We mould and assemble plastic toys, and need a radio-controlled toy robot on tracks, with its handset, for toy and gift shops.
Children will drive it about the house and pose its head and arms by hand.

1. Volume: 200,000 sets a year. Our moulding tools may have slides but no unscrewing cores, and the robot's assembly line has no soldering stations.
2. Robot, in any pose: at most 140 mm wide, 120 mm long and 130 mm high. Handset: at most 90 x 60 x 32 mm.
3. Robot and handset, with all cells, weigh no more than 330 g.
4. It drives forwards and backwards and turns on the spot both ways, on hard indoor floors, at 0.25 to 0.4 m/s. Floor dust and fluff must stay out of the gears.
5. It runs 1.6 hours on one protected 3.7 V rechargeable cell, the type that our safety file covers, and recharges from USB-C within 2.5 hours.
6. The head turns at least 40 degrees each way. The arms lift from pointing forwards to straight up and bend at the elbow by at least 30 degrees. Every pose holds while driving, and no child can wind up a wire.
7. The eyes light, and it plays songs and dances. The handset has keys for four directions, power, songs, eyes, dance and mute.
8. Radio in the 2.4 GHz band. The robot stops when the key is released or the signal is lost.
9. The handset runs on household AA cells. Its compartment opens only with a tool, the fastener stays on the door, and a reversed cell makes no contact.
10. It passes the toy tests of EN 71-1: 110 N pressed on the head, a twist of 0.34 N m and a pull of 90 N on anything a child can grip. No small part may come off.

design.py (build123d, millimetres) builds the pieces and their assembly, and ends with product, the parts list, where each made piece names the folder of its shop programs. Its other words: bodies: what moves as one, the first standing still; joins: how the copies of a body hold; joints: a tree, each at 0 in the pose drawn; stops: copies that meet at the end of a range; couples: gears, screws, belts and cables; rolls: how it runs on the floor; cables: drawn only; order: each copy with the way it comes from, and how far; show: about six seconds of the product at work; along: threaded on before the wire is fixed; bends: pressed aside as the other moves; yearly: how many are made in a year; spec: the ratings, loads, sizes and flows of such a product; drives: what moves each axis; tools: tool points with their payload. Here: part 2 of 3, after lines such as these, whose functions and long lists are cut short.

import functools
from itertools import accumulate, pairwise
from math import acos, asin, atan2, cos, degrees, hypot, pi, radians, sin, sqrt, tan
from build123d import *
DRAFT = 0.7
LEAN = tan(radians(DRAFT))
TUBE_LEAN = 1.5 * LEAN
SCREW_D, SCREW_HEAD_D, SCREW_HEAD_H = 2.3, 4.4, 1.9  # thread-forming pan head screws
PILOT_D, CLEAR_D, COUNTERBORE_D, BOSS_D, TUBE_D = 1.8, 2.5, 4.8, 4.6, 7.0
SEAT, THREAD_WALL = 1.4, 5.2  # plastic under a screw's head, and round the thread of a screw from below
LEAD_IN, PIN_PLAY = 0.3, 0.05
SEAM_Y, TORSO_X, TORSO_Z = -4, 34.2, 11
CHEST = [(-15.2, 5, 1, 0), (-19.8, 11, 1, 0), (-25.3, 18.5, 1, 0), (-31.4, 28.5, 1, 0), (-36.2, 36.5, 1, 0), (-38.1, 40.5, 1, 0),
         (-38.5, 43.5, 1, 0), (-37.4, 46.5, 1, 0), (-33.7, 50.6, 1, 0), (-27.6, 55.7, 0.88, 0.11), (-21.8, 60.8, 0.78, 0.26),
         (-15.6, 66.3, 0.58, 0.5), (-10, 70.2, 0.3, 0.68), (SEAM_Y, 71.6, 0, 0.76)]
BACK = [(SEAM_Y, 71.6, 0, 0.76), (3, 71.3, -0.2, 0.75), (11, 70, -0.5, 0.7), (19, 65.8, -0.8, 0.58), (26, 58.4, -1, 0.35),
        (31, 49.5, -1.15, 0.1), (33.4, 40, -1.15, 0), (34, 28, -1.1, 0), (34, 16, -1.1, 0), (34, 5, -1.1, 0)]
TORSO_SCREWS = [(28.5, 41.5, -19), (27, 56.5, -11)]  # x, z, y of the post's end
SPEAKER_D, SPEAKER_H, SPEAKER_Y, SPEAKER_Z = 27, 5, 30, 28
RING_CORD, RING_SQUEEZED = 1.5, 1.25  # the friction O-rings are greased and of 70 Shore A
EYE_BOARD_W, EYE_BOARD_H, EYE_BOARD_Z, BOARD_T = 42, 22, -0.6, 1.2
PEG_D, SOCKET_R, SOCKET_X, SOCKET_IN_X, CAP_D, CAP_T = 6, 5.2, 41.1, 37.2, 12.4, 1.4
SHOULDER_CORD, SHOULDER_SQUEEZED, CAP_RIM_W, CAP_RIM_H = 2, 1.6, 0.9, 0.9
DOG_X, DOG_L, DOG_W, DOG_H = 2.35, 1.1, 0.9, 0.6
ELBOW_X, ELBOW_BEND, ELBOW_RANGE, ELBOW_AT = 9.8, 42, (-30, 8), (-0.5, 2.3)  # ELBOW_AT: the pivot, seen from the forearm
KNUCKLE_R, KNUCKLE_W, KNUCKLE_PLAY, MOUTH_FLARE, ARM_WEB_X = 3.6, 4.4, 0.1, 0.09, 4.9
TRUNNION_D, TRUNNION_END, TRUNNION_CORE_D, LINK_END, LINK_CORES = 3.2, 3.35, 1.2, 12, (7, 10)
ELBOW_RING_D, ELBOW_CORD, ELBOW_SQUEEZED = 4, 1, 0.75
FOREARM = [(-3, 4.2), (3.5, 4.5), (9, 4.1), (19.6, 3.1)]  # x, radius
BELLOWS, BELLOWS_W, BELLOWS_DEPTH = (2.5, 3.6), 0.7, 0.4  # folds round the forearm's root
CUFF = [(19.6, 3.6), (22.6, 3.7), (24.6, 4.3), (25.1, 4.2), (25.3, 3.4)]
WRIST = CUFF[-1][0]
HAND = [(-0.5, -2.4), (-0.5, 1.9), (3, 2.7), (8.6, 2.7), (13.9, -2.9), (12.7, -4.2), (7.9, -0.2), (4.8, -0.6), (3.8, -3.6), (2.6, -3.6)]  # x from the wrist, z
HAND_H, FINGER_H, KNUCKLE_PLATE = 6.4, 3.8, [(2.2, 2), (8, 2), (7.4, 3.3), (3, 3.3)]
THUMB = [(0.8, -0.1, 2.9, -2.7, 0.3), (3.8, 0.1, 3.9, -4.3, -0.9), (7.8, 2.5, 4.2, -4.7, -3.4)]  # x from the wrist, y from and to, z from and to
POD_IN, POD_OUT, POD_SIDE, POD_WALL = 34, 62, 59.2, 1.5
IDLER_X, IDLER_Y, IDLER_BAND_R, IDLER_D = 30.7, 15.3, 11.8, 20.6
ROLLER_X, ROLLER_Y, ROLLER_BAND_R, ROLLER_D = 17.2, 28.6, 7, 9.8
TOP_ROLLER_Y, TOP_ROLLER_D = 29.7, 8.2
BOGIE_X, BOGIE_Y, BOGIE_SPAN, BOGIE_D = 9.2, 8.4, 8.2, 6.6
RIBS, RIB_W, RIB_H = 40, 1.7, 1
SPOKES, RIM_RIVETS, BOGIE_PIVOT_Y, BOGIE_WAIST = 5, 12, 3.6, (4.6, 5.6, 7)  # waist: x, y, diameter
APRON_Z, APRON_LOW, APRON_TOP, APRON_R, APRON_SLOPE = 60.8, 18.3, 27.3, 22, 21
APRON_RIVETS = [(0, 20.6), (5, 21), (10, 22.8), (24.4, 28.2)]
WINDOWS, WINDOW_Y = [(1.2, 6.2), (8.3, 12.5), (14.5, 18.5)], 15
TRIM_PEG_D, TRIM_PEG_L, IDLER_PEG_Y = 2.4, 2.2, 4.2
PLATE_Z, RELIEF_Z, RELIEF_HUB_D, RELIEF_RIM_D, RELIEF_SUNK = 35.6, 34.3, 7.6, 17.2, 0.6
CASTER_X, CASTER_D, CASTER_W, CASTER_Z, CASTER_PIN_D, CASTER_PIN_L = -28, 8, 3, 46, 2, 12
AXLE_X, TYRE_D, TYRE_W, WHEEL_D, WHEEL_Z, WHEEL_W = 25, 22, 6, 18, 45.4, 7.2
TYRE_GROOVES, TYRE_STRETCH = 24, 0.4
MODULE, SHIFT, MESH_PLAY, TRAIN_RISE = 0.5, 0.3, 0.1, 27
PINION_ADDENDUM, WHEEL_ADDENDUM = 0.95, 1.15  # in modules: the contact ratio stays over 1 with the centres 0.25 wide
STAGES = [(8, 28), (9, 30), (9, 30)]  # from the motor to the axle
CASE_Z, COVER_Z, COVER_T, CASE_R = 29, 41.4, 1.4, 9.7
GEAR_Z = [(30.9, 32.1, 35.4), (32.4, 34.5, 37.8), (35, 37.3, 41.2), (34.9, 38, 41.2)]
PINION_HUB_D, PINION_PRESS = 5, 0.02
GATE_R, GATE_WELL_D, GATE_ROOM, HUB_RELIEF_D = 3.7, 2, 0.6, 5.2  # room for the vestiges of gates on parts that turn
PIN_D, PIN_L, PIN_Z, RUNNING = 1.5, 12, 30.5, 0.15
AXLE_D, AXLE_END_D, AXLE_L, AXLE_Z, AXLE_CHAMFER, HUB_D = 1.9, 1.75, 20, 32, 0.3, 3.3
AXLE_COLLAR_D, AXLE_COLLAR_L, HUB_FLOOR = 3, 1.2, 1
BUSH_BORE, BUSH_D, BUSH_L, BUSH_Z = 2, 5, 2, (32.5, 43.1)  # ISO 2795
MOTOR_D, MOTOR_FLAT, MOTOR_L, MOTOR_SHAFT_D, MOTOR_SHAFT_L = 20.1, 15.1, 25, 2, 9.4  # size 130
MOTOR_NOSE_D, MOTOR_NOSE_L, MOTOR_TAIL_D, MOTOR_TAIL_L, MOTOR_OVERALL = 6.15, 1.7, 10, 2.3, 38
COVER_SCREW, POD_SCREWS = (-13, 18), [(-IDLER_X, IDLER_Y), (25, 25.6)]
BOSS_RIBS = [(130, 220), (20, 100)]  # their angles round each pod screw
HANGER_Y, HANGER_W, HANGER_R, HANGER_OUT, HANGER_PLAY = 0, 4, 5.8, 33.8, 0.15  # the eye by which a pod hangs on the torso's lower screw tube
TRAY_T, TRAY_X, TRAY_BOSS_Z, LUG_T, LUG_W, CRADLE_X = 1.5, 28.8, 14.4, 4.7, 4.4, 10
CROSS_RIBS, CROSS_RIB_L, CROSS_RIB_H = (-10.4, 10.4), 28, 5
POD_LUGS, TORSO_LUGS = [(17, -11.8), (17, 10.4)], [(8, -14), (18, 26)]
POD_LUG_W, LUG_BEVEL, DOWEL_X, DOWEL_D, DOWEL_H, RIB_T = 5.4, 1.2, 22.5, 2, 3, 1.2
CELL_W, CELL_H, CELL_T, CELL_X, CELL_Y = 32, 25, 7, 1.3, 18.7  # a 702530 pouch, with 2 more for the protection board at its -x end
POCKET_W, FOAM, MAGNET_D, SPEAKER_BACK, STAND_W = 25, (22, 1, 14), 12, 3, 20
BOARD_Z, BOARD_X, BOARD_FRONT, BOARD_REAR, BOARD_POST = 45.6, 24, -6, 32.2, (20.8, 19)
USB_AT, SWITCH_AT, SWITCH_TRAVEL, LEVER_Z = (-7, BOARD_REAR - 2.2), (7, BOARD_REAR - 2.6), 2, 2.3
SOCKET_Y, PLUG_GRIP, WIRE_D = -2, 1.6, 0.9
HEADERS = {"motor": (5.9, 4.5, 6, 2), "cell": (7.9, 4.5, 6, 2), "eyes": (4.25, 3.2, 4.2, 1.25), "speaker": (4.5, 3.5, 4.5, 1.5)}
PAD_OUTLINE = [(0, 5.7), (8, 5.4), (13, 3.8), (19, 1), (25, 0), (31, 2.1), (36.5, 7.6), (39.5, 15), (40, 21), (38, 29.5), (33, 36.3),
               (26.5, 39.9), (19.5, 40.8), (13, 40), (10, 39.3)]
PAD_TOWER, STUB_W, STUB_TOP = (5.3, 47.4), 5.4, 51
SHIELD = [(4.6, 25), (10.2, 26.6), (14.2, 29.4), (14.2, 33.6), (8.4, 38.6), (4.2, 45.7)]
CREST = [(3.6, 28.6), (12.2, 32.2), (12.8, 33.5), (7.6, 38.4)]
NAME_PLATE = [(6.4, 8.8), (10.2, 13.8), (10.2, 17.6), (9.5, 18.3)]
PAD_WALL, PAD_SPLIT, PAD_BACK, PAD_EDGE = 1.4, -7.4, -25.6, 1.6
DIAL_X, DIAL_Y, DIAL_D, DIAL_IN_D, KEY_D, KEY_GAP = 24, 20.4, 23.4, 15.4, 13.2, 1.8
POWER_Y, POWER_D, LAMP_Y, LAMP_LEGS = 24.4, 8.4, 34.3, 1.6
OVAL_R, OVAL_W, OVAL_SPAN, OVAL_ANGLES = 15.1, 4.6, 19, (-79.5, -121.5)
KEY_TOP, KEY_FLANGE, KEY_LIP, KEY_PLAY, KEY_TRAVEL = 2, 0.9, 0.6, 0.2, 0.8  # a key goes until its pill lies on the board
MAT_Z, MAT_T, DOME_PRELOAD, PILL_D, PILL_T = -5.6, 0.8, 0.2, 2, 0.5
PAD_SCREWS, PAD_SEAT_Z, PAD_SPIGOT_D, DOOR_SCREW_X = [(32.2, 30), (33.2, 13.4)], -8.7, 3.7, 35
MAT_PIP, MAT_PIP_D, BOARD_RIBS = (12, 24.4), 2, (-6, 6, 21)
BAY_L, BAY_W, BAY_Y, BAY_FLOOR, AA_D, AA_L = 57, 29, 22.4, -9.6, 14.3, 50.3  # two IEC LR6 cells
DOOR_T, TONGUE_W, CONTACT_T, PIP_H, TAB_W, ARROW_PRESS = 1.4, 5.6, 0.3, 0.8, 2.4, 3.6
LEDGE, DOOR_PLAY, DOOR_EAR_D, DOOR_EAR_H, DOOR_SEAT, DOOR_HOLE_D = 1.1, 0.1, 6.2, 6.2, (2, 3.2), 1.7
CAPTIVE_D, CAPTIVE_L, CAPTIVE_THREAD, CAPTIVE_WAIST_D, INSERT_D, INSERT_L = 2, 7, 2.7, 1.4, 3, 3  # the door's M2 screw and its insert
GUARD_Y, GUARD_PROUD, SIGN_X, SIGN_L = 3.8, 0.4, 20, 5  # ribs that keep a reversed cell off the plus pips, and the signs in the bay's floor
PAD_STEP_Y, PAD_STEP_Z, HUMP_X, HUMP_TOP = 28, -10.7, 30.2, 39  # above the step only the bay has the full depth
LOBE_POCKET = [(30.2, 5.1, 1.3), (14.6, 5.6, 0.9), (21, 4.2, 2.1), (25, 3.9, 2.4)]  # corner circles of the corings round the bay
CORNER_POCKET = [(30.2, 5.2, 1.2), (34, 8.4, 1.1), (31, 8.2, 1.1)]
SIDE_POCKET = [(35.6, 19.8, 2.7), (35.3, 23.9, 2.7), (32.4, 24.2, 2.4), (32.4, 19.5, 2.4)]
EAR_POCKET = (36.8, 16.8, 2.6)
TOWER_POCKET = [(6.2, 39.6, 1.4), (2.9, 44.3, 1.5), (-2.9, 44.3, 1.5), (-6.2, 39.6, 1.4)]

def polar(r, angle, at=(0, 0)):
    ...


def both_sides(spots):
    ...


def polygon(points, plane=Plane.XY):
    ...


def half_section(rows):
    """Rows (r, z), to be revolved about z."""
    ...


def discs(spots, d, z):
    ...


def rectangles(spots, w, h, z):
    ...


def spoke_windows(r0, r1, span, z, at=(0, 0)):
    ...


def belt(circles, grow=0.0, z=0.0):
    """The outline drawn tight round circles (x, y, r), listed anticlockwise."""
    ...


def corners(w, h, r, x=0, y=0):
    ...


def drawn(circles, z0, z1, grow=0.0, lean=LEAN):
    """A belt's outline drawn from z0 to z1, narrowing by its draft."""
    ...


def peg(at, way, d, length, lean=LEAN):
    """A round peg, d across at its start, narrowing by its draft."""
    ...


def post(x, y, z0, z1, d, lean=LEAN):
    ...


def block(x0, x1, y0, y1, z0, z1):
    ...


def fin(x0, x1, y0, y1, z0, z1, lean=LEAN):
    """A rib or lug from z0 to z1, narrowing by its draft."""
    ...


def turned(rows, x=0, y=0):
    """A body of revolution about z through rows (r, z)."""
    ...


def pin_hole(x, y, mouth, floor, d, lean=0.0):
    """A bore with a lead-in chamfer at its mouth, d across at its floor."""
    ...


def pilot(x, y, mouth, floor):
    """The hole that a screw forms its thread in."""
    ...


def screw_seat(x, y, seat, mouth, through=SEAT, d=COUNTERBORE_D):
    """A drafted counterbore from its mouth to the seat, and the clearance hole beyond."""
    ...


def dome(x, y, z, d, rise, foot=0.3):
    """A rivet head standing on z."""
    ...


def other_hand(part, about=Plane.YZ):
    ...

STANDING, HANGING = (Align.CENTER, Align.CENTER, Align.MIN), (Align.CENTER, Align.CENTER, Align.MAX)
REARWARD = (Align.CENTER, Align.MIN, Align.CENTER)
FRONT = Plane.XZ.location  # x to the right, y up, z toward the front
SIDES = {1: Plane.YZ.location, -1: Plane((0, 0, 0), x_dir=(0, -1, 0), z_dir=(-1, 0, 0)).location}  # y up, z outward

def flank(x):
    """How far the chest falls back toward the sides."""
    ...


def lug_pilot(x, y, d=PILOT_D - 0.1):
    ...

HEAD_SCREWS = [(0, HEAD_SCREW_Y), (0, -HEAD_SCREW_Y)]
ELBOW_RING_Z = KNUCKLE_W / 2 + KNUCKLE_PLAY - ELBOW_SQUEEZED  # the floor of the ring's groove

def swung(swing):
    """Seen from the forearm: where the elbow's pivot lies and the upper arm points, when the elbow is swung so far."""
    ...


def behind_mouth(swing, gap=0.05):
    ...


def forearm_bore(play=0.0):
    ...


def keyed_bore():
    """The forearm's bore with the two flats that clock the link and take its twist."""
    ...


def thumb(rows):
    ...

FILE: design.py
@functools.cache
def make_forearm_right():
    flat = lambda rows: [(WRIST + x, z) for x, z in rows]
    side_fingers = [*HAND[:2], (3, 2.2), (8.4, 2.2), (13.2, -2.9), (12.4, -3.8), *HAND[6:]]
    with BuildPart() as arm:
        with BuildSketch():
            with BuildLine():
                Spline(*FOREARM)
                Line(FOREARM[-1], CUFF[0])
                ThreePointArc(*CUFF[:3])
                Polyline(*CUFF[2:], (WRIST, 0), (FOREARM[0][0], 0), FOREARM[0])
            make_face()
        revolve(axis=Axis.X)
        for x in BELLOWS:
            r = FOREARM[1][1]
            revolve(polygon([(x, r - BELLOWS_DEPTH), (x + BELLOWS_W, r + BELLOWS_DEPTH), (x - BELLOWS_W, r + BELLOWS_DEPTH)]), Axis.X, mode=Mode.SUBTRACT)
        with BuildSketch(Plane.XZ):
            Polygon(*flat(side_fingers[::-1]), align=None)
        extrude(amount=HAND_H / 2, both=True, taper=2)
        with BuildSketch(Plane.XZ):
            Polygon(*flat(HAND[::-1]), align=None)
        extrude(amount=FINGER_H / 2, both=True)
        extrude(polygon(flat(KNUCKLE_PLATE), Plane.XZ), amount=1.5, both=True)
        add(thumb(THUMB))
        add([behind_mouth(swing) for swing in ELBOW_RANGE], mode=Mode.SUBTRACT)
        add(keyed_bore(), mode=Mode.SUBTRACT)
    return arm.part


def make_forearm_left():
    return other_hand(make_forearm_right())


@functools.cache
def make_elbow_link():
    """A flatted plug in the forearm, a neck that fills the mouth at both ends of the swing, and a ball between flats that turns on two trunnions.
    The friction ring lies in a groove round one of them. Gated at the plug's end and without a through hole, it has no weld line."""
    flats, half, r = block(-9, LINK_END, -9, 9, -KNUCKLE_W / 2, KNUCKLE_W / 2), KNUCKLE_W / 2, TRUNNION_D / 2
    low, high = (peg((0, 0, 0), (1, 0, 0), 2 * KNUCKLE_R - 0.1, 7, -MOUTH_FLARE).moved(swung(swing)) & flats for swing in ELBOW_RANGE)
    bore, groove = forearm_bore(0.03), ELBOW_RING_D / 2 + 1.2 * ELBOW_CORD
    with BuildPart() as link:
        add((bore & flats).cut(*(behind_mouth(swing, 0.15) for swing in ELBOW_RANGE)))
        add(low & high & bore.fuse(*(behind_mouth(swing, 0) for swing in ELBOW_RANGE)))
        add(Solid.make_sphere(KNUCKLE_R).moved(Pos(*ELBOW_AT)) & flats)
        add(turned([(0, -TRUNNION_END), (r - 0.2, -TRUNNION_END), (r, 0.2 - TRUNNION_END), (r, TRUNNION_END - 0.2), (r - 0.2, TRUNNION_END), (0, TRUNNION_END)], *ELBOW_AT))
        add(turned([(ELBOW_RING_D / 2, ELBOW_RING_Z), (groove, ELBOW_RING_Z), (groove, half), (ELBOW_RING_D / 2, half)], *ELBOW_AT), mode=Mode.SUBTRACT)
        for side in (1, -1):
            add(post(*ELBOW_AT, side * TRUNNION_END, side * 0.6, TRUNNION_CORE_D), mode=Mode.SUBTRACT)
            add([post(x, 0, side * half, side * 0.6, 1.8) for x in LINK_CORES], mode=Mode.SUBTRACT)
    return link.part


@functools.cache
def make_shoulder_cap():
    """The head of the shoulder peg; it squeezes the friction ring inside its rim, and two dogs keep the ring's drag off its screw."""
    with BuildPart() as cap:
        Cylinder(CAP_D / 2, CAP_T, align=HANGING)
        chamfer(cap.edges().filter_by(GeomType.CIRCLE).sort_by(Axis.Z)[0], 0.3)
        Hole(CLEAR_D / 2)
        r = CAP_D / 2
        revolve(half_section([(r - CAP_RIM_W, 0), (r, 0), (r - 0.1, CAP_RIM_H), (r - CAP_RIM_W + 0.1, CAP_RIM_H)]), Axis.Z)
        extrude(rectangles(both_sides([(DOG_X, 0)]), DOG_L, DOG_W, 0), amount=DOG_H, taper=3)
    return cap.part


# Pods

TRACK = [(IDLER_X, IDLER_Y, IDLER_BAND_R), (ROLLER_X, ROLLER_Y, ROLLER_BAND_R), (-ROLLER_X, ROLLER_Y, ROLLER_BAND_R), (-IDLER_X, IDLER_Y, IDLER_BAND_R)]
POD_FLOOR, TRACK_DRAFT, COVER_TOP = POD_SIDE - POD_WALL, LEAN * (POD_OUT - POD_IN) / 2, COVER_Z + COVER_T
POD_SEATS = (COVER_TOP - SEAT, COVER_Z - SEAT)
CENTRES = [MODULE * (small + large) / 2 + MESH_PLAY for small, large in STAGES]
SHAFTS = [polar(sum(CENTRES[k:]), 180 - TRAIN_RISE, (AXLE_X, TYRE_D / 2)) for k in range(4)]  # motor, two pins, axle
CASTER = (CASTER_X, CASTER_D / 2)
CASE = [[(-18.5, TORSO_Z + 3, 3), (19, TORSO_Z + 5, 5), (*POD_SCREWS[1], 3.7), (15, 29.2, 4.3), (-5.6, 28.5, 5), (-16, 20.5, 5.5)],
        [(*SHAFTS[3], CASE_R), (*SHAFTS[1], CASE_R)]]


def tread_ribs():
    track = belt(TRACK).edges()
    start = min(track, key=lambda e: e.center().Y)
    edges = list(track)[list(track).index(start):] + list(track)[:list(track).index(start)]
    ends = list(accumulate(e.length for e in edges))
    ribs = []
    for k in range(RIBS):
        s = (start.length / 2 + ends[-1] * (k + 0.5) / RIBS) % ends[-1]
        edge, end = next((e, end) for e, end in zip(edges, ends) if s <= end)
        spot, way = edge @ (1 - (end - s) / edge.length), edge % (1 - (end - s) / edge.length)
        rib = fin(-RIB_W / 2 - TRACK_DRAFT, RIB_W / 2 + TRACK_DRAFT, -RIB_H - TRACK_DRAFT, 0.9, POD_IN, POD_OUT)
        ribs.append(rib.moved(Pos(spot.X, spot.Y) * Rot(0, 0, degrees(atan2(way.Y, way.X)))))
    return ribs


def apron_edge(x, drop=0.0):
    """Height of the apron's lower edge."""
    knee = APRON_R * sin(radians(APRON_SLOPE))
    return APRON_LOW - drop + APRON_R - sqrt(APRON_R ** 2 - min(abs(x), knee) ** 2) + max(abs(x) - knee, 0) * tan(radians(APRON_SLOPE))


def apron(z0, z1, inset=0.0):
    """The raised V-shaped plate on the pod's side."""
    knee = APRON_R * sin(radians(APRON_SLOPE))
    low = lambda x: (x, apron_edge(x, -inset), z0)
    top = [low(knee), low(40), (40, 40, z0), (18 + 1.5 * inset, 40, z0), (6.3 + inset / 2, APRON_TOP - inset, z0)]
    outline = Wire.make_polygon(top + [(-x, y, z) for x, y, z in top[::-1]], close=False)
    return Solid.extrude(Face(Wire([*outline.edges(), Edge.make_three_point_arc(low(-knee), low(0), low(knee))])), (0, 0, z1 - z0))


def trim_pegs():
    idlers = [(x, IDLER_Y + y) for x in (IDLER_X, -IDLER_X) for y in (IDLER_PEG_Y, -IDLER_PEG_Y)]
    bogies = both_sides([(BOGIE_X + x, BOGIE_Y) for x in (BOGIE_SPAN / 2, -BOGIE_SPAN / 2)])
    return [*idlers, *bogies, *both_sides([(ROLLER_X, ROLLER_Y), (0, TOP_ROLLER_Y)])]


def pod_notches():
    """Openings in the tread for the gear case, the drive wheel and the front roller."""
    gap = CASTER_D / 2 + GATE_ROOM
    return [fin(AXLE_X - TYRE_D / 2 + 0.4, AXLE_X + TYRE_D / 2 + 0.3, -1, 9, POD_IN - 1, WHEEL_Z + WHEEL_W + 0.8),
            fin(CASTER_X - gap - 0.2, CASTER_X + gap + 0.2, -1, 8, POD_IN - 1, CASTER_Z + CASTER_W / 2 + 0.2)]


def pod_boss(x, y, ways):
    """A screw's boss with the ribs that tie it to the tread."""
    ribs = [fin(1.6, 16, -0.45, 0.45, COVER_TOP + 0.4, APRON_Z, -LEAN).moved(Pos(x, y) * Rot(0, 0, way)) for way in ways]
    within = block(-50, 50, 0, 40, POD_IN, POD_FLOOR + 0.5).fuse(apron(POD_FLOOR, APRON_Z - 1, 1)) & drawn(TRACK, POD_IN, POD_OUT, TRACK_DRAFT - POD_WALL / 2)
    return post(x, y, COVER_TOP, APRON_Z, BOSS_D, -LEAN).fuse(*ribs) & within


@functools.cache
def make_pod_left():
    face = CASTER_Z + CASTER_W / 2 + 0.2
    with BuildPart() as pod:
        add(drawn(TRACK, POD_IN, POD_OUT, TRACK_DRAFT))
        add(tread_ribs())
        add(drawn(TRACK, POD_IN, POD_FLOOR, TRACK_DRAFT - POD_WALL), mode=Mode.SUBTRACT)
        add(drawn(TRACK, POD_SIDE, POD_OUT + 1, -1.15, 0).cut(apron(POD_SIDE - 1, APRON_Z)), mode=Mode.SUBTRACT)
        with BuildSketch(Plane.XY.offset(POD_SIDE)) as windows:
            for a, b in WINDOWS:
                Polygon((a, WINDOW_Y), (b, WINDOW_Y), (b, apron_edge(b, 1)), (a, apron_edge(a, 1)), align=None)
            mirror(about=Plane.YZ)
            fillet(windows.vertices(), 0.5)
        extrude(amount=-0.6, mode=Mode.SUBTRACT)
        add(apron(POD_FLOOR, APRON_Z - POD_WALL, POD_WALL) & drawn(TRACK, POD_FLOOR, POD_OUT, -2.6, 0), mode=Mode.SUBTRACT)
        with Locations(*both_sides(APRON_RIVETS)):
            add(dome(0, 0, APRON_Z, 2.2, 0.9).cut(*(fin(-w, w, -h, h, APRON_Z + 1, APRON_Z + 0.55, 0.3) for w, h in ((0.75, 0.25), (0.25, 0.75)))))
        add(pod_notches(), mode=Mode.SUBTRACT)
        add(post(*CASTER, face, POD_FLOOR + 0.3, 4.4) & block(-40, 0, 0, CASTER[1], 0, 70))
        add(post(*CASTER, face, POD_FLOOR + 0.3, 4.4, -LEAN) & block(-40, 0, CASTER[1], 9, 0, 70))
        add(pin_hole(*CASTER, face, CASTER_Z + CASTER_PIN_L / 2, CASTER_PIN_D + PIN_PLAY, LEAN), mode=Mode.SUBTRACT)
        for (x, y), ways in zip(POD_SCREWS, BOSS_RIBS):
            add(pod_boss(x, y, ways))
            add(pilot(x, y, COVER_TOP, POD_FLOOR - 1), mode=Mode.SUBTRACT)
        extrude(discs(trim_pegs(), TRIM_PEG_D + PIN_PLAY, POD_FLOOR - 0.01), amount=POD_OUT - POD_FLOOR, mode=Mode.SUBTRACT)
    return pod.part


def make_pod_right():
    return other_hand(make_pod_left())


def gear_case(z0, z1, grow, lean):
    return drawn(CASE[0], z0, z1, grow, lean).fuse(drawn(CASE[1], z0, z1, grow, lean))


def motor_section(z0, z1, grow=0.0, lean=0.0):
    """The can of a size 130 motor: round, with two flats."""
    r, flat = MOTOR_D / 2 + grow, MOTOR_FLAT / 2 + grow
    return post(0, 0, z0, z1, 2 * r, lean) & fin(-r - 1, r + 1, -flat, flat, z0, z1, lean)


def bush_seat(mouth, shoulder, end):
    """A press seat for the axle's bush, which the hub of gear or wheel shuts in, and a hole beyond for the axle's collar, or for the anvil that backs its end."""
    return pin_hole(*SHAFTS[3], mouth, shoulder, BUSH_D - 0.06).fuse(post(*SHAFTS[3], shoulder, end, AXLE_COLLAR_D + 0.5, -LEAN))


def pod_pilots():
    """In each lug, the screw's pilot and the hole for the chassis's dowel."""
    return [hole.moved(SIDES[1].inverse()) for x, y in POD_LUGS for hole in (lug_pilot(x, y), lug_pilot(DOWEL_X, y, DOWEL_D + PIN_PLAY))]


def pod_lug(x, y):
    """A lug for a chassis screw. The lower edge that faces the torso's wall is bevelled."""
    lug = fin(y - POD_LUG_W / 2, y + POD_LUG_W / 2, TRAY_BOSS_Z + 0.02, TRAY_BOSS_Z + LUG_T, x - 2.6, CASE_Z + 0.5, -LEAN)
    side = 1 if y > 0 else -1
    edge = y + side * POD_LUG_W / 2
    bevel = lambda z, size: Wire.make_polygon([(edge - side * (size + 1), TRAY_BOSS_Z - 1, z), (edge + side, TRAY_BOSS_Z - 1, z), (edge + side, TRAY_BOSS_Z + size + 1, z)])
    return lug.cut(Solid.make_loft([bevel(x - 3, LUG_BEVEL + 0.3), bevel(CASE_Z + 1, LUG_BEVEL)], ruled=True))


def hanger():
    """An eye on the gear case that the torso back's lower screw tube passes, so that the pod's lugs carry no moment."""
    out, up, _ = TORSO_SCREWS[0]
    foot, plate_top, inner = SHAFTS[0][1] + MOTOR_FLAT / 2 + 0.8, ROLLER_Y + ROLLER_BAND_R - POD_WALL, out - HANGER_R
    at = lambda z, y: (HANGER_Y - 1, y, z)
    rest = Wire.make_polygon([at(inner, up), at(inner, foot), at(PLATE_Z + 0.2, foot), at(PLATE_Z + 0.2, plate_top), at(HANGER_OUT, plate_top - 0.03),
                              at(HANGER_OUT, up + HANGER_R + 0.1), at(out, up + HANGER_R)], close=False)
    arc = Edge.make_three_point_arc(at(out, up + HANGER_R), at(*polar(HANGER_R, 135, (out, up))), at(inner, up))
    return Solid.extrude(Face(Wire([*rest.edges(), arc])), (HANGER_W + 2, 0, 0)) & fin(HANGER_Y, HANGER_Y + HANGER_W, 0, 60, PLATE_Z + 1, inner - 1)


def hanger_bore():
    out, up, end = TORSO_SCREWS[0]
    r, mouth = lambda y: TUBE_D / 2 + TUBE_LEAN * (y - end) + HANGER_PLAY, HANGER_Y + HANGER_W
    rows = [(0, HANGER_Y - 0.5), (r(HANGER_Y - 0.5), HANGER_Y - 0.5), (r(mouth - 0.5), mouth - 0.5), (r(mouth) + LEAD_IN, mouth), (r(mouth) + LEAD_IN + 1, 70), (0, 70)]
    return turned(rows).moved(Pos(0, up, out) * Rot(0, 90, 0))

@functools.cache
def make_pod_wall_left():
    """The pod's inner wall. Its bulge is the gear case, and carries the motor's socket, two lugs for the chassis and an eye for the torso."""
    plate, floor, end = PLATE_Z + POD_WALL, CASE_Z + POD_WALL, CASTER_Z - CASTER_W / 2 - 0.2
    motor, idler = Pos(*SHAFTS[0]), POD_SCREWS[0]
    bosses = [post(*SHAFTS[k], GEAR_Z[k][0] - 0.2, floor - 0.5, 3.8, -LEAN) for k in (1, 2)]
    bosses += [post(*SHAFTS[3], BUSH_Z[0] + BUSH_L, floor - 0.5, BUSH_D + 2.4, -LEAN), post(*COVER_SCREW, COVER_Z, floor - 0.5, BOSS_D, -LEAN),
               post(*POD_SCREWS[1], COVER_Z, floor - 0.5, TUBE_D - 0.2, -LEAN)]
    with BuildPart() as wall:
        extrude(Face(belt(TRACK, -POD_WALL, PLATE_Z)), amount=POD_WALL)
        add(apron(PLATE_Z - 0.7, PLATE_Z + 0.5) & drawn(TRACK, POD_IN, plate, -POD_WALL, 0))
        extrude(discs([idler], IDLER_D - 0.6, PLATE_Z + 0.5), amount=RELIEF_Z - PLATE_Z - 0.5, taper=3)
        sunk = RELIEF_Z + RELIEF_SUNK
        add(turned([(RELIEF_HUB_D / 2, RELIEF_Z), (RELIEF_RIM_D / 2, RELIEF_Z), (RELIEF_RIM_D / 2 - 0.3, sunk), (RELIEF_HUB_D / 2 + 0.3, sunk)], *idler), mode=Mode.SUBTRACT)
        extrude(spoke_windows(5.3, 7.4, 46, RELIEF_Z, idler), amount=PLATE_Z - RELIEF_Z, mode=Mode.SUBTRACT)
        add([gear_case(PLATE_Z + 0.5, z, 0, LEAN) for z in (CASE_Z, COVER_Z)])
        extrude(discs([idler], TUBE_D + 0.2, plate - 0.5), amount=COVER_TOP - plate + 0.5, taper=DRAFT)
        extrude(rectangles([(CASTER_X, CASTER[1] + 0.45)], CASTER_D + 0.2, 1.9, PLATE_Z), amount=end - PLATE_Z, taper=DRAFT)
        extrude(discs([CASTER], 4.4, PLATE_Z), amount=end - PLATE_Z, taper=DRAFT)
        add(motor_section(CASE_Z + 0.5, CASE_Z - 8, 1.45, LEAN).moved(motor))
        add(hanger().cut(hanger_bore()))
        add([pod_lug(x, y) for x, y in POD_LUGS])
        add(pod_pilots(), mode=Mode.SUBTRACT)
        add(motor_section(CASE_Z, CASE_Z - 15, 0.1, -LEAN).moved(motor), mode=Mode.SUBTRACT)
        add(gear_case(floor, COVER_Z + 1, -1.4, -LEAN).cut(*bosses), mode=Mode.SUBTRACT)
        add(pin_hole(*SHAFTS[0], CASE_Z, floor, MOTOR_NOSE_D + 0.1), mode=Mode.SUBTRACT)
        add([pin_hole(*SHAFTS[k], GEAR_Z[k][0] - 0.2, PIN_Z, PIN_D + 0.02, LEAN) for k in (1, 2)], mode=Mode.SUBTRACT)
        add(bush_seat(BUSH_Z[0] + BUSH_L, BUSH_Z[0], CASE_Z), mode=Mode.SUBTRACT)
        add(pilot(*COVER_SCREW, COVER_Z, floor + 0.5), mode=Mode.SUBTRACT)
        add(pin_hole(*CASTER, end, CASTER_Z - CASTER_PIN_L / 2 - 0.1, CASTER_PIN_D + PIN_PLAY, LEAN), mode=Mode.SUBTRACT)
        add([screw_seat(*spot, seat, CASE_Z - 1) for spot, seat in zip(POD_SCREWS, POD_SEATS)], mode=Mode.SUBTRACT)
    return wall.part


def make_pod_wall_right():
    return other_hand(make_pod_wall_left())


@functools.cache
def make_gear_cover_left():
    with BuildPart() as cover:
        with BuildSketch(Plane.XY.offset(COVER_Z)):
            add([Face(belt(circles, -0.1)) for circles in CASE])
            with Locations(COVER_SCREW, POD_SCREWS[1]):
                Circle(CLEAR_D / 2, mode=Mode.SUBTRACT)
        extrude(amount=COVER_T)
        extrude(discs([SHAFTS[1]], 3.8, COVER_Z), amount=GEAR_Z[1][2] + 0.2 - COVER_Z, taper=DRAFT)
        extrude(discs(SHAFTS[1:3], 3.8, COVER_TOP), amount=0.8, taper=15)
        extrude(discs([SHAFTS[3]], BUSH_D + 2.4, COVER_TOP), amount=BUSH_Z[1] + BUSH_L - COVER_TOP, taper=DRAFT)
        add([pin_hole(*SHAFTS[k], mouth, PIN_Z + PIN_L + 0.1, PIN_D + 0.02, LEAN) for k, mouth in ((1, GEAR_Z[1][2] + 0.2), (2, COVER_Z))], mode=Mode.SUBTRACT)
        add(bush_seat(BUSH_Z[1] + BUSH_L, BUSH_Z[1], COVER_Z), mode=Mode.SUBTRACT)
        extrude(discs([SHAFTS[3]], HUB_RELIEF_D, COVER_Z), amount=GATE_ROOM, taper=DRAFT, mode=Mode.SUBTRACT)
    return cover.part


def make_gear_cover_right():
    return other_hand(make_gear_cover_left())


def trim_peg():
    r = TRIM_PEG_D / 2
    return turned([(0, 0.3), (r, 0.3), (r, LEAD_IN - TRIM_PEG_L), (r - LEAD_IN, -TRIM_PEG_L), (0, -TRIM_PEG_L)])


def rim(d, top):
    """The start of a trim wheel's half section: its back, its tread and the broken edge."""
    return [(0, 0), (d / 2, 0), (d / 2 - 0.05, top - 0.3), (d / 2 - 0.3, top)]


@functools.cache
def make_dummy_wheel():
    r, top, web = IDLER_D / 2, POD_OUT - POD_SIDE + 0.2, 1.8
    with BuildPart() as wheel:
        revolve(half_section([*rim(IDLER_D, top), (r - 1.3, top), (r - 1.8, web), (2.5, web), (2.4, web + 0.4), (2, web + 0.7), (0, web + 0.8)]), Axis.Z)
        extrude(spoke_windows(5.3, 7.3, 48, top), amount=0.9 - top, mode=Mode.SUBTRACT)
        with PolarLocations(r - 0.8, RIM_RIVETS):
            add(dome(0, 0, top, 0.9, 0.35))
        with GridLocations(0, 2 * IDLER_PEG_Y, 1, 2):
            add(trim_peg())
    return wheel.part


@functools.cache
def make_spoked_roller():
    r, top, web = ROLLER_D / 2, POD_OUT - APRON_Z + 0.9, 1.4
    with BuildPart() as roller:
        revolve(half_section([*rim(ROLLER_D, top), (r - 0.9, top), (r - 1.2, web), (0, web)]), Axis.Z)
        extrude(spoke_windows(2.3, 3.3, 50, top), amount=0.9 - top, mode=Mode.SUBTRACT)
        add([dome(0, 0, web, 3.2, 0.8), trim_peg()])
    return roller.part


def apron_step():
    return block(-5, 5, -6, APRON_TOP + 0.1 - TOP_ROLLER_Y, -1, APRON_Z - POD_SIDE + 0.05)


@functools.cache
def make_plain_roller():
    top = POD_OUT - POD_SIDE + 0.5
    with BuildPart() as roller:
        revolve(half_section([*rim(TOP_ROLLER_D, top), (2.7, top), (2.4, top - 1.2), (0, top - 1.2)]), Axis.Z)
        add(apron_step(), mode=Mode.SUBTRACT)
        add([dome(0, 0, top - 1.2, 2.8, 1), trim_peg()])
    return roller.part


@functools.cache
def make_bogie():
    r, top, half = BOGIE_D / 2, POD_OUT - POD_SIDE, BOGIE_SPAN / 2
    pins = [(half, 0, 1.5), (0, BOGIE_PIVOT_Y, 1.3), (-half, 0, 1.5)]
    with BuildPart() as bogie:
        with GridLocations(BOGIE_SPAN, 0, 2, 1):
            add([turned([*rim(BOGIE_D, top), (r - 0.9, top), (r - 1, top - 0.7), (0, top - 0.7)]), trim_peg()])
        add(drawn([*pins, (0, -0.3, 2.2)], 0, top + 0.6).cut(*(post(x, y, 0, top + 1, d, -LEAN) for x, y, d in both_sides([BOGIE_WAIST]))))
        extrude(discs([pin[:2] for pin in pins], 1, top), amount=0.6, mode=Mode.SUBTRACT)
    return bogie.part


@functools.cache
def make_front_roller():
    with BuildPart() as roller:
        Cylinder(CASTER_D / 2, CASTER_W)
        fillet(roller.edges().filter_by(GeomType.CIRCLE), 1.2)
        Hole((CASTER_PIN_D + RUNNING) / 2)
    return roller.part


# Drive

def spur(teeth, shift, z):
    """Involute teeth, 20 degrees, with a tooth on +x."""
    pitch, pressure = MODULE * teeth / 2, radians(20)
    base, root, tip = pitch * cos(pressure), pitch - MODULE * (1.25 - shift), pitch + MODULE * (shift + (PINION_ADDENDUM if shift > 0 else WHEEL_ADDENDUM))
    involute = lambda angle: tan(angle) - angle
    half = lambda r: degrees((pi / 2 + 2 * shift * tan(pressure) - 0.04) / teeth + involute(pressure) - involute(acos(min(base / r, 1))))
    low = max(base, root)
    edges = []
    for k in range(teeth):
        at = lambda r, side, turn=0: (*polar(r, 360 * (k + turn) / teeth + side * half(r)), z)
        flank_of = lambda side: [at(low + (tip - low) * share, side) for share in (0, 0.4, 1)]
        edges += [Edge.make_three_point_arc(*flank_of(-1)), Edge.make_line(at(tip, -1), at(tip, 1)), Edge.make_three_point_arc(*flank_of(1)[::-1])]
        gap = [at(low, 1), at(root, 1), at(root, -1, 1), at(low, -1, 1)] if low > root else [at(root, 1), at(root, -1, 1)]
        edges += [Edge.make_line(a, b) for a, b in zip(gap, gap[1:])]
    return Face(Wire(edges))


@functools.cache
def make_pinion():
    """The shaft's knurl carries the torque, so the fit is light; a plain hub takes the lead-in."""
    low, step, top = GEAR_Z[0]
    with BuildPart() as gear:
        extrude(spur(STAGES[0][0], SHIFT, step), amount=top - step)
        extrude(discs([(0, 0)], PINION_HUB_D, step), amount=low - step, taper=DRAFT)
        add(pin_hole(0, 0, low, top, MOTOR_SHAFT_D - PINION_PRESS), mode=Mode.SUBTRACT)
    return gear.part


def compound_gear(k):
    low, step, top = GEAR_Z[k]
    with BuildPart() as gear:
        extrude(spur(STAGES[k - 1][1], -SHIFT, low), amount=step - low)
        extrude(spur(STAGES[k][0], SHIFT, step), amount=top - step)
        add(pin_hole(0, 0, low, top, PIN_D + RUNNING), mode=Mode.SUBTRACT)
    return gear.part


@functools.cache
def make_first_gear():
    return compound_gear(1)


@functools.cache
def make_second_gear():
    """A well keeps the gate's vestige off the first gear, which runs close under this face."""
    with BuildPart() as gear:
        add(compound_gear(2))
        extrude(discs([(GATE_R, 0)], GATE_WELL_D, GEAR_Z[2][0]), amount=GATE_ROOM, taper=15, mode=Mode.SUBTRACT)
    return gear.part


@functools.cache
def make_output_gear():
    low, step, top = GEAR_Z[3]
    with BuildPart() as gear:
        extrude(spur(STAGES[2][1], -SHIFT, step), amount=top - step)
        extrude(discs([(0, 0)], HUB_D, low), amount=step - low)
        revolve(half_section([(2.2, top), (2.3, top - 1.4), (5.2, top - 1.4), (5.3, top)]), Axis.Z, mode=Mode.SUBTRACT)
        add(pin_hole(0, 0, top, step, AXLE_D - 0.04), mode=Mode.SUBTRACT)
        extrude(discs([(0, 0)], AXLE_D + 0.1, low), amount=step - low, mode=Mode.SUBTRACT)
    return gear.part


def axle_profile():
    r, end, shoulder = AXLE_D / 2, AXLE_END_D / 2, WHEEL_Z - AXLE_Z
    seat, rim = GEAR_Z[3][2] - AXLE_Z, AXLE_COLLAR_D / 2
    collar = [(r, seat), (rim, seat), (rim, seat + AXLE_COLLAR_L - 0.3), (r, seat + AXLE_COLLAR_L)]
    return [(0, 0), (r - AXLE_CHAMFER, 0), (r, AXLE_CHAMFER), *collar, (r, shoulder), (end, shoulder + 0.2), (end, AXLE_L - AXLE_CHAMFER), (end - AXLE_CHAMFER, AXLE_L), (0, AXLE_L)]


@functools.cache
def make_axle():
    """Knurled under the output gear, which stops on the collar, and under the wheel; the wheel's end is thinner, so that its knurl passes the bush."""
    with BuildPart() as axle:
        revolve(half_section(axle_profile()), Axis.Z)
    return axle.part


def make_axle_bush():
    with BuildPart() as bush:
        Cylinder(BUSH_D / 2, BUSH_L, align=STANDING)
        Hole(BUSH_BORE / 2)
        chamfer(bush.edges().filter_by(GeomType.CIRCLE), 0.15)
    return bush.part


@functools.cache
def make_wheel():
    """A ridge round the rim keeps the tyre on. The hub is blind, and is pressed on until it stops on the axle's end."""
    r, half, bore = WHEEL_D / 2, WHEEL_W / 2, AXLE_END_D / 2 - 0.01
    floor = AXLE_Z + AXLE_L - WHEEL_Z - half
    side = [(2.5, 0.7), (r - 1.3, 0.7), (r - 1.2, TYRE_W / 2), (r - 0.3, TYRE_W / 2), (r, TYRE_W / 2 - 0.3), (r, 0.9), (r + 0.5, 0.5)]
    hub = [(2.4, -half), (bore + LEAD_IN, -half), (bore, LEAD_IN - half), (bore, floor), (0, floor), (0, floor + HUB_FLOOR), (2.4, floor + HUB_FLOOR)]
    with BuildPart() as wheel:
        with BuildSketch(Plane.XZ):
            Polygon(*side, *((x, -z) for x, z in side[::-1]), *hub, align=None)
        revolve(axis=Axis.Z)
    return wheel.part


@functools.cache
def make_tyre():
    r, half = (WHEEL_D - TYRE_STRETCH) / 2, TYRE_W / 2
    side = [(r + 0.5, 0.5), (r, 0.9), (r, half), (TYRE_D / 2 - 0.6, half), (TYRE_D / 2, half - 0.8)]
    with BuildPart() as tyre:
        with BuildSketch(Plane.XZ):
            Polygon(*side, *((x, -z) for x, z in side[::-1]), align=None)
        revolve(axis=Axis.Z)
        with PolarLocations(TYRE_D / 2, TYRE_GROOVES, 180 / TYRE_GROOVES):
            Box(0.7, 0.7, TYRE_W, mode=Mode.SUBTRACT)
    return tyre.part


# Chassis and electrics

MOTOR_Y, MOTOR_Z = SHAFTS[0]
TRAY_TOP, BOARD_TOP = TORSO_Z + TRAY_T, BOARD_Z + BOARD_T
MOTOR_TAG = (4, MOTOR_FLAT / 2 + 2, 2 - MOTOR_L)
BOARD_OUTLINE = [(BOARD_X, BOARD_FRONT), (BOARD_X, 22.5), (13, 27.6), (13, BOARD_REAR)]


def speaker_stand():
    """A buttressed fork that the speaker's magnet is dropped into and glued, so that it is wired before the torso closes."""
    back, top, r = SPEAKER_Y - SPEAKER_BACK + 0.07, SPEAKER_Z + 3, MAGNET_D / 2 + 0.03
    ribs = [fin(x - 0.75, x + 0.75, CELL_Y + CELL_T / 2 + 1, back - 0.5, TRAY_TOP, top - 1) for x in (STAND_W / 2 - 1.6, 1.6 - STAND_W / 2)]
    notch = Solid.extrude(Face(belt([(0, SPEAKER_Z, r), (0, SPEAKER_Z + 12, r + 0.6)], 0, -back - 1)), (0, 0, 5)).moved(FRONT)
    return fin(-STAND_W / 2, STAND_W / 2, back - 1.6, back, TRAY_TOP, top).fuse(*ribs).cut(notch)


@functools.cache
def make_chassis():
    across = [TRAY_X * k / 3 for k in range(-3, 4)]
    front = [(x, CHEST[1][0] + 1.03 * flank(x) + 2.2) for x in across]
    rear = [(x, BACK[-1][0] - 1.14 * flank(x) - 1.9) for x in across[::-1]]
    posts, screws = both_sides([BOARD_POST]), both_sides(POD_LUGS + TORSO_LUGS)
    with BuildPart() as tray:
        with BuildSketch(Plane.XY.offset(TORSO_Z)) as plan:
            with BuildLine():
                Spline(*front)
                Line(front[-1], rear[0])
                Spline(*rear)
                Line(rear[-1], front[0])
            make_face()
        extrude(amount=TRAY_T)
        limit = Solid.extrude(plan.sketch.face(), (0, 0, 40))
        extrude(rectangles(both_sides([(CRADLE_X, MOTOR_Y + 0.5)]), 1.3, MOTOR_D, TRAY_TOP), amount=MOTOR_Z - 3 - TRAY_TOP, taper=DRAFT)
        add([motor_section(1, CASE_Z, 0.1).moved(SIDES[side] * Pos(side * MOTOR_Y, MOTOR_Z)) for side in (1, -1)], mode=Mode.SUBTRACT)
        # Two ribs between the motors' tails keep both in their sockets, and leave the shafts' ends free
        between = 2 * (CASE_Z - MOTOR_L - MOTOR_TAIL_L)
        extrude(rectangles([(0, MOTOR_Y + side * 3.3) for side in (1, -1)], between + 0.2, RIB_T + 0.3, TRAY_TOP), amount=MOTOR_Z + 3 - TRAY_TOP, taper=DRAFT)
        extrude(rectangles([(0, MOTOR_Y)], RIB_T, 6.6, TRAY_TOP), amount=MOTOR_Z - 3 - TRAY_TOP, taper=DRAFT)
        extrude(rectangles(both_sides([(TRAY_X - 0.8, 6.5)]), 1.2, 29, TRAY_TOP), amount=TRAY_BOSS_Z - 0.5 - TRAY_TOP, taper=DRAFT)
        extrude(rectangles([(0, y) for y in CROSS_RIBS], CROSS_RIB_L, 1.2, TRAY_TOP), amount=CROSS_RIB_H, taper=DRAFT)
        extrude(rectangles([(0, CELL_Y - CELL_T / 2 - 1.73)], POCKET_W, 1.76, TRAY_TOP), amount=20, taper=DRAFT)
        extrude(rectangles([(0, CELL_Y + CELL_T / 2 + 1.4)], POCKET_W, 1.2, TRAY_TOP), amount=5, taper=DRAFT)
        add(speaker_stand())
        x, y = TORSO_LUGS[0]
        extrude(rectangles(both_sides([(x + LUG_W / 2 + 0.2 + RIB_T / 2, y + 0.7)]), RIB_T, 5.4, TRAY_TOP), amount=CROSS_RIB_H - 1, taper=DRAFT)  # guide the torso front's lugs
        with Locations(*both_sides([(DOWEL_X, y) for _, y in POD_LUGS])):
            r, pad, tip = DOWEL_D / 2, TRAY_BOSS_Z - 0.15, TRAY_BOSS_Z + DOWEL_H
            add(turned([(0, TRAY_TOP), (r + 0.45, TRAY_TOP), (r + 0.4, pad), (r, pad), (r - 0.03, tip - LEAD_IN), (r - LEAD_IN, tip), (0, tip)]))
        extrude(discs(posts, BOSS_D + 0.2, BOARD_Z), amount=TRAY_TOP - BOARD_Z, taper=-DRAFT)
        extrude(discs(posts, 3.2, TORSO_Z), amount=BOARD_Z - 8.5 - TORSO_Z, taper=DRAFT, mode=Mode.SUBTRACT)
        add([pilot(x, y, BOARD_Z, BOARD_Z - 7) for x, y in posts], mode=Mode.SUBTRACT)
        add([post(x, y, TORSO_Z, TRAY_BOSS_Z, TUBE_D) & limit for x, y in screws])
        add([screw_seat(x, y, TRAY_BOSS_Z - SEAT, TORSO_Z, d=COUNTERBORE_D - 0.1) for x, y in screws], mode=Mode.SUBTRACT)
    return tray.part


@functools.cache
def make_main_board():
    with BuildPart() as board:
        with BuildSketch() as outline:
            Polygon(*BOARD_OUTLINE, *((-x, y) for x, y in BOARD_OUTLINE[::-1]), align=None)
            with Locations(*both_sides([BOARD_POST])):
                Circle(CLEAR_D / 2, mode=Mode.SUBTRACT)
        extrude(amount=BOARD_T)
    return board.part


@functools.cache
def make_eye_board():
    with BuildPart() as board:
        with BuildSketch():
            Rectangle(EYE_BOARD_W, EYE_BOARD_H)
            with Locations(*HEAD_SCREWS):
                Circle(CLEAR_D / 2, mode=Mode.SUBTRACT)
        extrude(amount=BOARD_T)
    return board.part


def make_motor():
    """Can, end cap and tags as one; its magnets and brushes are left out"""
    x, top, z = MOTOR_TAG
    with BuildPart() as can:
        with BuildSketch():
            Circle(MOTOR_D / 2)
            Rectangle(2 * MOTOR_D, MOTOR_FLAT, mode=Mode.INTERSECT)
        extrude(amount=-MOTOR_L)
        Cylinder(MOTOR_NOSE_D / 2, MOTOR_NOSE_L, align=STANDING)
        extrude(discs([(0, 0)], MOTOR_TAIL_D, -MOTOR_L), amount=-MOTOR_TAIL_L)
        extrude(rectangles(both_sides([(x, top - 1.5)]), 2, 3, z), amount=0.3, both=True)
        extrude(discs([(0, 0)], MOTOR_SHAFT_D + 0.06, 2), amount=-MOTOR_OVERALL, mode=Mode.SUBTRACT)
        extrude(discs([(0, 0)], 12.6, -3), amount=-16, mode=Mode.SUBTRACT)
    return can.part


def make_motor_rotor():
    """The shaft is drawn without the knurl that holds the pinion"""
    with BuildPart() as rotor:
        extrude(discs([(0, 0)], MOTOR_SHAFT_D, MOTOR_SHAFT_L), amount=-MOTOR_OVERALL)
        extrude(discs([(0, 0)], 12, -3.1), amount=-15.8)
    return rotor.part


def make_cell():
    with BuildPart() as cell:
        Box(CELL_W, CELL_T, CELL_H, align=STANDING)
        fillet(cell.edges().filter_by(Axis.Z), 1.5)
    return cell.part


def make_foam_pad():
    with BuildPart() as pad:
        Box(*FOAM)
    return pad.part


def make_speaker():
    with BuildPart() as speaker:
        r = SPEAKER_D / 2
        revolve(half_section([(0, -0.8), (r - 1.6, -0.5), (r - 1.5, 0), (r, 0), (r, -2.4), (r - 4, -SPEAKER_BACK), (MAGNET_D / 2, -SPEAKER_BACK),
                              (MAGNET_D / 2, -SPEAKER_H), (0, -SPEAKER_H)]), Axis.Z)
    return speaker.part


def make_usb_socket():
    """USB-C receptacle, mouth 8.34 x 2.56."""
    with BuildPart() as socket:
        with BuildSketch(Plane.XZ.offset(-3.4)):
            with Locations((0, 1.6)):
                RectangleRounded(8.94, 3.2, 1.2)
        extrude(amount=6.8)
        with BuildSketch(Plane.XZ.offset(-3.4)):
            with Locations((0, 1.6)):
                RectangleRounded(8.34, 2.56, 1.1)
                Rectangle(6.7, 0.7, mode=Mode.SUBTRACT)
        extrude(amount=6.2, mode=Mode.SUBTRACT)
    return socket.part


def make_switch():
    with BuildPart() as case:
        Box(8.6, 4.4, 4.6, align=STANDING)
        with Locations((0, 0, LEVER_Z)):
            Box(4.1 + SWITCH_TRAVEL, 3.1, 3.1, mode=Mode.SUBTRACT)
            Box(2.1 + SWITCH_TRAVEL, 3, 2.1, align=REARWARD, mode=Mode.SUBTRACT)
    return case.part


def make_switch_lever():
    with BuildPart() as lever:
        with Locations((0, 0, LEVER_Z)):
            Box(4, 3, 3)
            Box(2, 6.2, 2, align=REARWARD)
    return lever.part


def make_socket(kind):
    """A header with the slot for its plug's key."""
    w, d, h, _ = HEADERS[kind]
    with BuildPart() as socket:
        Box(w, d, h, align=STANDING)
        extrude(rectangles([(0, 0)], w - 1.1, d - 1.1, 1.5), amount=h, mode=Mode.SUBTRACT)
        extrude(rectangles([(0, 0.25 - d / 2)], 1.2, 1, 2.5), amount=h, mode=Mode.SUBTRACT)
    return socket.part


def make_plug(kind):
    w, d, h, _ = HEADERS[kind]
    with BuildPart() as plug:
        extrude(rectangles([(0, 0)], w - 1.06, d - 1.06, 1.5), amount=h + PLUG_GRIP - 1.5)
        chamfer(plug.edges().group_by(Axis.Z)[0], LEAD_IN)
        extrude(rectangles([(0, 0.55 - d / 2)], 1, 1, 2.6), amount=h - 2.6)
        extrude(rectangles([(0, 0)], w - 0.1, d - 1.06, h + PLUG_GRIP), amount=-1)
    return plug.part


def make_lamp(d, legs=0.0):
    """Leaded LED, as far as it stands above its board."""
    height = {3: 5.2, 5: 8.6}[d]
    with BuildPart() as lamp:
        Cylinder(d / 2 + 0.4, 1, align=STANDING)
        add(dome(0, 0, height - d / 2, d, d / 2 - 0.01, height - d / 2))
        if legs:
            extrude(rectangles(both_sides([(1.27, 0)]), 0.5, 0.5, 0), amount=-legs)
    return lamp.part


def make_screw(length):
    r, head = SCREW_D / 2, SCREW_HEAD_D / 2
    with BuildPart() as screw:
        revolve(half_section([(0, -length), (0.8, -length), (r, 0.6 - length), (r, 0), (head, 0), (head, 1.1), (1.45, SCREW_HEAD_H), (0, SCREW_HEAD_H)]), Axis.Z)
        add([fin(-w, w, -h, h, SCREW_HEAD_H, 0.8, 0.1) for w, h in ((1.2, 0.3), (0.3, 1.2))], mode=Mode.SUBTRACT)
    return screw.part


def make_door_screw():
    """Captive M2 pan head: its thread is turned through the door's narrow hole once, and then only the waist lies in it."""
    r, waist, start = CAPTIVE_D / 2, CAPTIVE_WAIST_D / 2, CAPTIVE_THREAD - CAPTIVE_L
    with BuildPart() as screw:
        revolve(half_section([(0, -CAPTIVE_L), (r - 0.25, -CAPTIVE_L), (r, 0.25 - CAPTIVE_L), (r, start), (waist, start), (waist, 0), (2, 0), (2, 0.7), (1.2, 1.6), (0, 1.6)]), Axis.Z)
        add([fin(-w, w, -h, h, 1.6, 0.6, 0.1) for w, h in ((1, 0.25), (0.25, 1))], mode=Mode.SUBTRACT)
    return screw.part


def make_door_insert():
    with BuildPart() as insert:
        Cylinder(INSERT_D / 2, INSERT_L, align=HANGING)
        Hole(CAPTIVE_D / 2)
    return insert.part


def make_pin(d, length):
    with BuildPart() as pin:
        Cylinder(d / 2, length, align=STANDING)
        chamfer(pin.edges().filter_by(GeomType.CIRCLE), d / 10)
    return pin.part


def make_ring(bore, cord=RING_CORD):
    with BuildPart() as ring:
        Torus((bore + cord) / 2, cord / 2)
    return ring.part


# Handset

KEY_FOOT = -PAD_WALL - KEY_FLANGE
PAD_BOARD_Z = MAT_Z - BOARD_T
SPIGOT_END = PAD_BOARD_Z - 0.5
ARROW_KEYS = [Pos(-DIAL_X, DIAL_Y) * Rot(0, 0, 90), Pos(-DIAL_X, DIAL_Y) * Rot(0, 0, -90), Pos(DIAL_X, DIAL_Y) * Rot(0, 0, 180), Pos(DIAL_X, DIAL_Y)]
OVAL_KEYS = [Pos(side * DIAL_X, DIAL_Y) * Rot(0, 0, angle if side > 0 else 180 - angle) for side in (-1, 1) for angle in OVAL_ANGLES]
KEY_SPOTS = [tuple((place * Pos(r, 0)).position)[:2] for places, r in ((ARROW_KEYS, ARROW_PRESS), (OVAL_KEYS, OVAL_R)) for place in places] + [(0, POWER_Y)]
EAR_FLOOR = PAD_BACK + DOOR_EAR_H
PILL_Z = MAT_Z + KEY_TRAVEL + DOME_PRELOAD
AA_Y, AA_Z = (BAY_Y + BAY_W / 4, BAY_Y - BAY_W / 4), BAY_FLOOR - AA_D / 2


def pad_line(inset):
    """Points along the handset's outline, from the left foot of the tower round to the right one, drawn in by inset."""
    line = [Vector(-x, y) for x, y in PAD_OUTLINE[:0:-1]] + [Vector(*p) for p in PAD_OUTLINE]
    curve = Edge.make_spline(line)
    line = [p + curve.tangent_at(p).rotate(Axis.Z, 90) * inset for p in line]
    foot = Vector(PAD_OUTLINE[-1][0] - 0.55 * inset, PAD_OUTLINE[-1][1] - 1.15 * inset)
    return [(-foot.X, foot.Y), *((p.X, p.Y) for p in line[1:-1]), (foot.X, foot.Y)]


def pad_outline(inset, z):
    line, (x, y) = [(*p, z) for p in pad_line(inset)], (PAD_TOWER[0] - 0.58 * inset, PAD_TOWER[1] - inset)
    tower = Wire.make_polygon([line[-1], (x, y, z), (-x, y, z), line[0]], close=False)
    return Wire([Edge.make_spline(line), *tower.edges()])


def pad_body(inset, z, edge=0.0):
    """From the split to z, with draft and a rounded edge."""
    body = Solid.make_loft([pad_outline(inset, PAD_SPLIT), pad_outline(inset + LEAN * abs(z - PAD_SPLIT), z)], ruled=True)
    return body.fillet(edge, body.edges().group_by(Axis.Z)[-1 if z > PAD_SPLIT else 0]) if edge else body


def stub(way):
    cone = peg((0, PAD_TOWER[1] - 1, PAD_SPLIT), (0, 1, 0), STUB_W + 0.4, STUB_TOP - PAD_TOWER[1] + 1, 0.06)
    return cone.fillet(0.7, cone.edges().filter_by(GeomType.CIRCLE).sort_by(Axis.Y)[-1:]) & block(-9, 9, 40, 60, PAD_SPLIT, PAD_SPLIT + way * 9)


def key_outline(kind, grow):
    with BuildSketch() as outline:
        if kind == "arrow":
            Circle(KEY_D / 2 + grow)
            with Locations((KEY_GAP / 2 - grow, 0)):
                Rectangle(20, 20, align=(Align.MAX, Align.CENTER), mode=Mode.SUBTRACT)
            fillet(outline.vertices().group_by(Axis.X)[0], max(1 + grow, 0.4))
        elif kind == "oval":
            SlotArc(Edge.make_circle(OVAL_R, start_angle=-OVAL_SPAN / 2, end_angle=OVAL_SPAN / 2), OVAL_W + 2 * grow)
        else:
            Circle(POWER_D / 2 + grow)
    return outline.sketch.face()


def key_prism(kind, grow, z0, z1):
    return Solid.extrude(key_outline(kind, grow).moved(Pos(0, 0, z0)), (0, 0, z1 - z0))


def key_holes(z0, z1, grow=KEY_PLAY):
    kinds = (("arrow", ARROW_KEYS), ("oval", OVAL_KEYS), ("power", [Pos(0, POWER_Y)]))
    return [key_prism(kind, grow, z0, z1).moved(place) for kind, places in kinds for place in places]


def facet(half, z):
    """The outline of a raised or sunk panel, given by its right half."""
    return polygon(half + [(-x, y) for x, y in half[::-1]], Plane.XY.offset(z))

@functools.cache
def make_handset_front():
    ring = [(DIAL_IN_D / 2, 0), (DIAL_D / 2, 0), (DIAL_D / 2 - 1.1, 0.9), (DIAL_IN_D / 2 + 1.1, 0.9)]
    screws = both_sides(PAD_SCREWS)
    with BuildPart() as shell:
        add([pad_body(0, 0, PAD_EDGE), stub(1)])
        add(pad_body(PAD_WALL, -PAD_WALL), mode=Mode.SUBTRACT)
        with Locations(*both_sides([(DIAL_X, DIAL_Y)])):
            add(turned(ring))
        extrude(facet(SHIELD, 0), amount=0.4, taper=45)
        extrude(facet(CREST, 0.4), amount=0.3, taper=45)
        extrude(discs([(0, LAMP_Y)], 5.4, 0), amount=1, taper=20)
        extrude(discs([(0, POWER_Y)], POWER_D + 2.4, 0), amount=0.75, taper=27)
        extrude(facet(NAME_PLATE, 0), amount=-0.45, taper=40, mode=Mode.SUBTRACT)
        add(key_holes(-PAD_WALL, 2), mode=Mode.SUBTRACT)
        extrude(discs([(0, LAMP_Y)], 3.2, -PAD_WALL), amount=3, mode=Mode.SUBTRACT)
        extrude(discs(screws, BOSS_D + 0.2, MAT_Z), amount=-PAD_WALL - MAT_Z, taper=-DRAFT)
        extrude(discs(screws, PAD_SPIGOT_D, MAT_Z), amount=SPIGOT_END - MAT_Z, taper=2)  # locate the board and the back
        add([pilot(x, y, SPIGOT_END, -1) for x, y in screws], mode=Mode.SUBTRACT)
        extrude(discs(both_sides([MAT_PIP]), MAT_PIP_D, -PAD_WALL), amount=MAT_Z + MAT_T - 0.1 + PAD_WALL, taper=DRAFT)
    return shell.part


def bay(grow, z0, z1):
    return drawn(corners(BAY_L, BAY_W, 2.5, 0, BAY_Y), z0, z1, grow, -LEAN)


def contact_tabs():
    return [(side * (BAY_L - CONTACT_T) / 2, y) for side in (-1, 1) for y in AA_Y]


def tongue_slot():
    return fin(-BAY_L / 2 - 3, -BAY_L / 2 + 0.3, BAY_Y - TONGUE_W / 2 - 0.4, BAY_Y + TONGUE_W / 2 + 0.4, PAD_BACK + PAD_WALL, PAD_SPLIT, -LEAN)


def door_recess():
    """The rebate with a ledge along both sides of the bay, and the well for the door's ear."""
    r = DOOR_EAR_D / 2 + 0.2
    return [drawn(corners(BAY_L + 0.5, BAY_W + 2 * LEDGE, 2.5, 0, BAY_Y), PAD_BACK + DOOR_T, PAD_BACK - 1, 0, -LEAN),
            drawn([(DOOR_SCREW_X, BAY_Y, r), (BAY_L / 2 - 2, BAY_Y, r)], EAR_FLOOR, PAD_BACK - 1, 0, -LEAN)]


def shoulder_relief():
    """What is taken off the back round the top of the bay, so that no thick wall stands there."""
    hump = drawn(corners(2 * HUMP_X, 2 * (HUMP_TOP - BAY_Y), 3.9, 0, BAY_Y), PAD_BACK - 1, PAD_STEP_Z + 1, 0, -LEAN)
    return fin(-50, 50, PAD_STEP_Y, 60, PAD_BACK - 1, PAD_STEP_Z).cut(hump)


def polarity():
    """Guard ribs beside the plus pips, and the signs sunk in the floor."""
    guards, signs = [], []
    for y, side in zip(AA_Y, (-1, 1)):
        guards.append(fin(side * (BAY_L / 2 + 0.6), side * (BAY_L / 2 - CONTACT_T - PIP_H - GUARD_PROUD - 0.1), y - side * GUARD_Y, y - side * (GUARD_Y + RIB_T), BAY_FLOOR, AA_Z - 3))
        bar = lambda x, w, h: fin(x - w / 2, x + w / 2, y - h / 2, y + h / 2, BAY_FLOOR, BAY_FLOOR + 0.3, 0.5)
        signs += [bar(side * SIGN_X, SIGN_L, 1).fuse(bar(side * SIGN_X, 1, SIGN_L)), bar(-side * SIGN_X, SIGN_L, 1)]
    return guards, signs


@functools.cache
def make_handset_back():
    floor, deck = PAD_BACK + PAD_WALL, BAY_FLOOR + 1.2
    screws, (guards, signs), r = both_sides(PAD_SCREWS), polarity(), INSERT_D / 2 + 1.3
    lobe, nook = drawn(LOBE_POCKET, deck, floor).fuse(drawn(CORNER_POCKET, deck, floor)), post(*EAR_POCKET[:2], deck, floor, EAR_POCKET[2])
    boss = drawn([(DOOR_SCREW_X + 5, BAY_Y, r), (DOOR_SCREW_X, BAY_Y, r)], EAR_FLOOR + INSERT_L + 2.2, EAR_FLOOR, 0, -LEAN)
    ear_side = drawn(SIDE_POCKET, deck, EAR_FLOOR + PAD_WALL).cut(boss).fuse(nook)
    with BuildPart() as shell:
        add([pad_body(0, PAD_BACK, 0.6).cut(shoulder_relief()), stub(-1)])
        add(pad_body(PAD_WALL, deck), mode=Mode.SUBTRACT)
        add([lobe, lobe.mirror(Plane.YZ), drawn(SIDE_POCKET, deck, floor).fuse(nook).mirror(Plane.YZ), ear_side, drawn(TOWER_POCKET, deck, PAD_STEP_Z + PAD_WALL)], mode=Mode.SUBTRACT)
        extrude(discs(screws, TUBE_D - 0.8, PAD_BOARD_Z), amount=deck - PAD_BOARD_Z, taper=-DRAFT)
        extrude(rectangles([(x, BAY_Y) for x in BOARD_RIBS], 1, 20, deck), amount=PAD_BOARD_Z - deck, taper=DRAFT)
        add(bay(0, BAY_FLOOR, PAD_BACK - 1).cut(*guards), mode=Mode.SUBTRACT)
        for cut in (*door_recess(), *signs, tongue_slot(), pin_hole(DOOR_SCREW_X, BAY_Y, EAR_FLOOR, EAR_FLOOR + INSERT_L + 1, INSERT_D - 0.06, LEAN)):
            add(cut, mode=Mode.SUBTRACT)
        extrude(rectangles(contact_tabs(), CONTACT_T, TAB_W - 0.06, BAY_FLOOR), amount=deck - BAY_FLOOR, mode=Mode.SUBTRACT)
        add([pin_hole(x, y, PAD_BOARD_Z, SPIGOT_END - 0.1, PAD_SPIGOT_D + 0.1) for x, y in screws], mode=Mode.SUBTRACT)
        add([screw_seat(x, y, PAD_SEAT_Z, PAD_BACK, d=COUNTERBORE_D - 0.2) for x, y in screws], mode=Mode.SUBTRACT)
    return shell.part
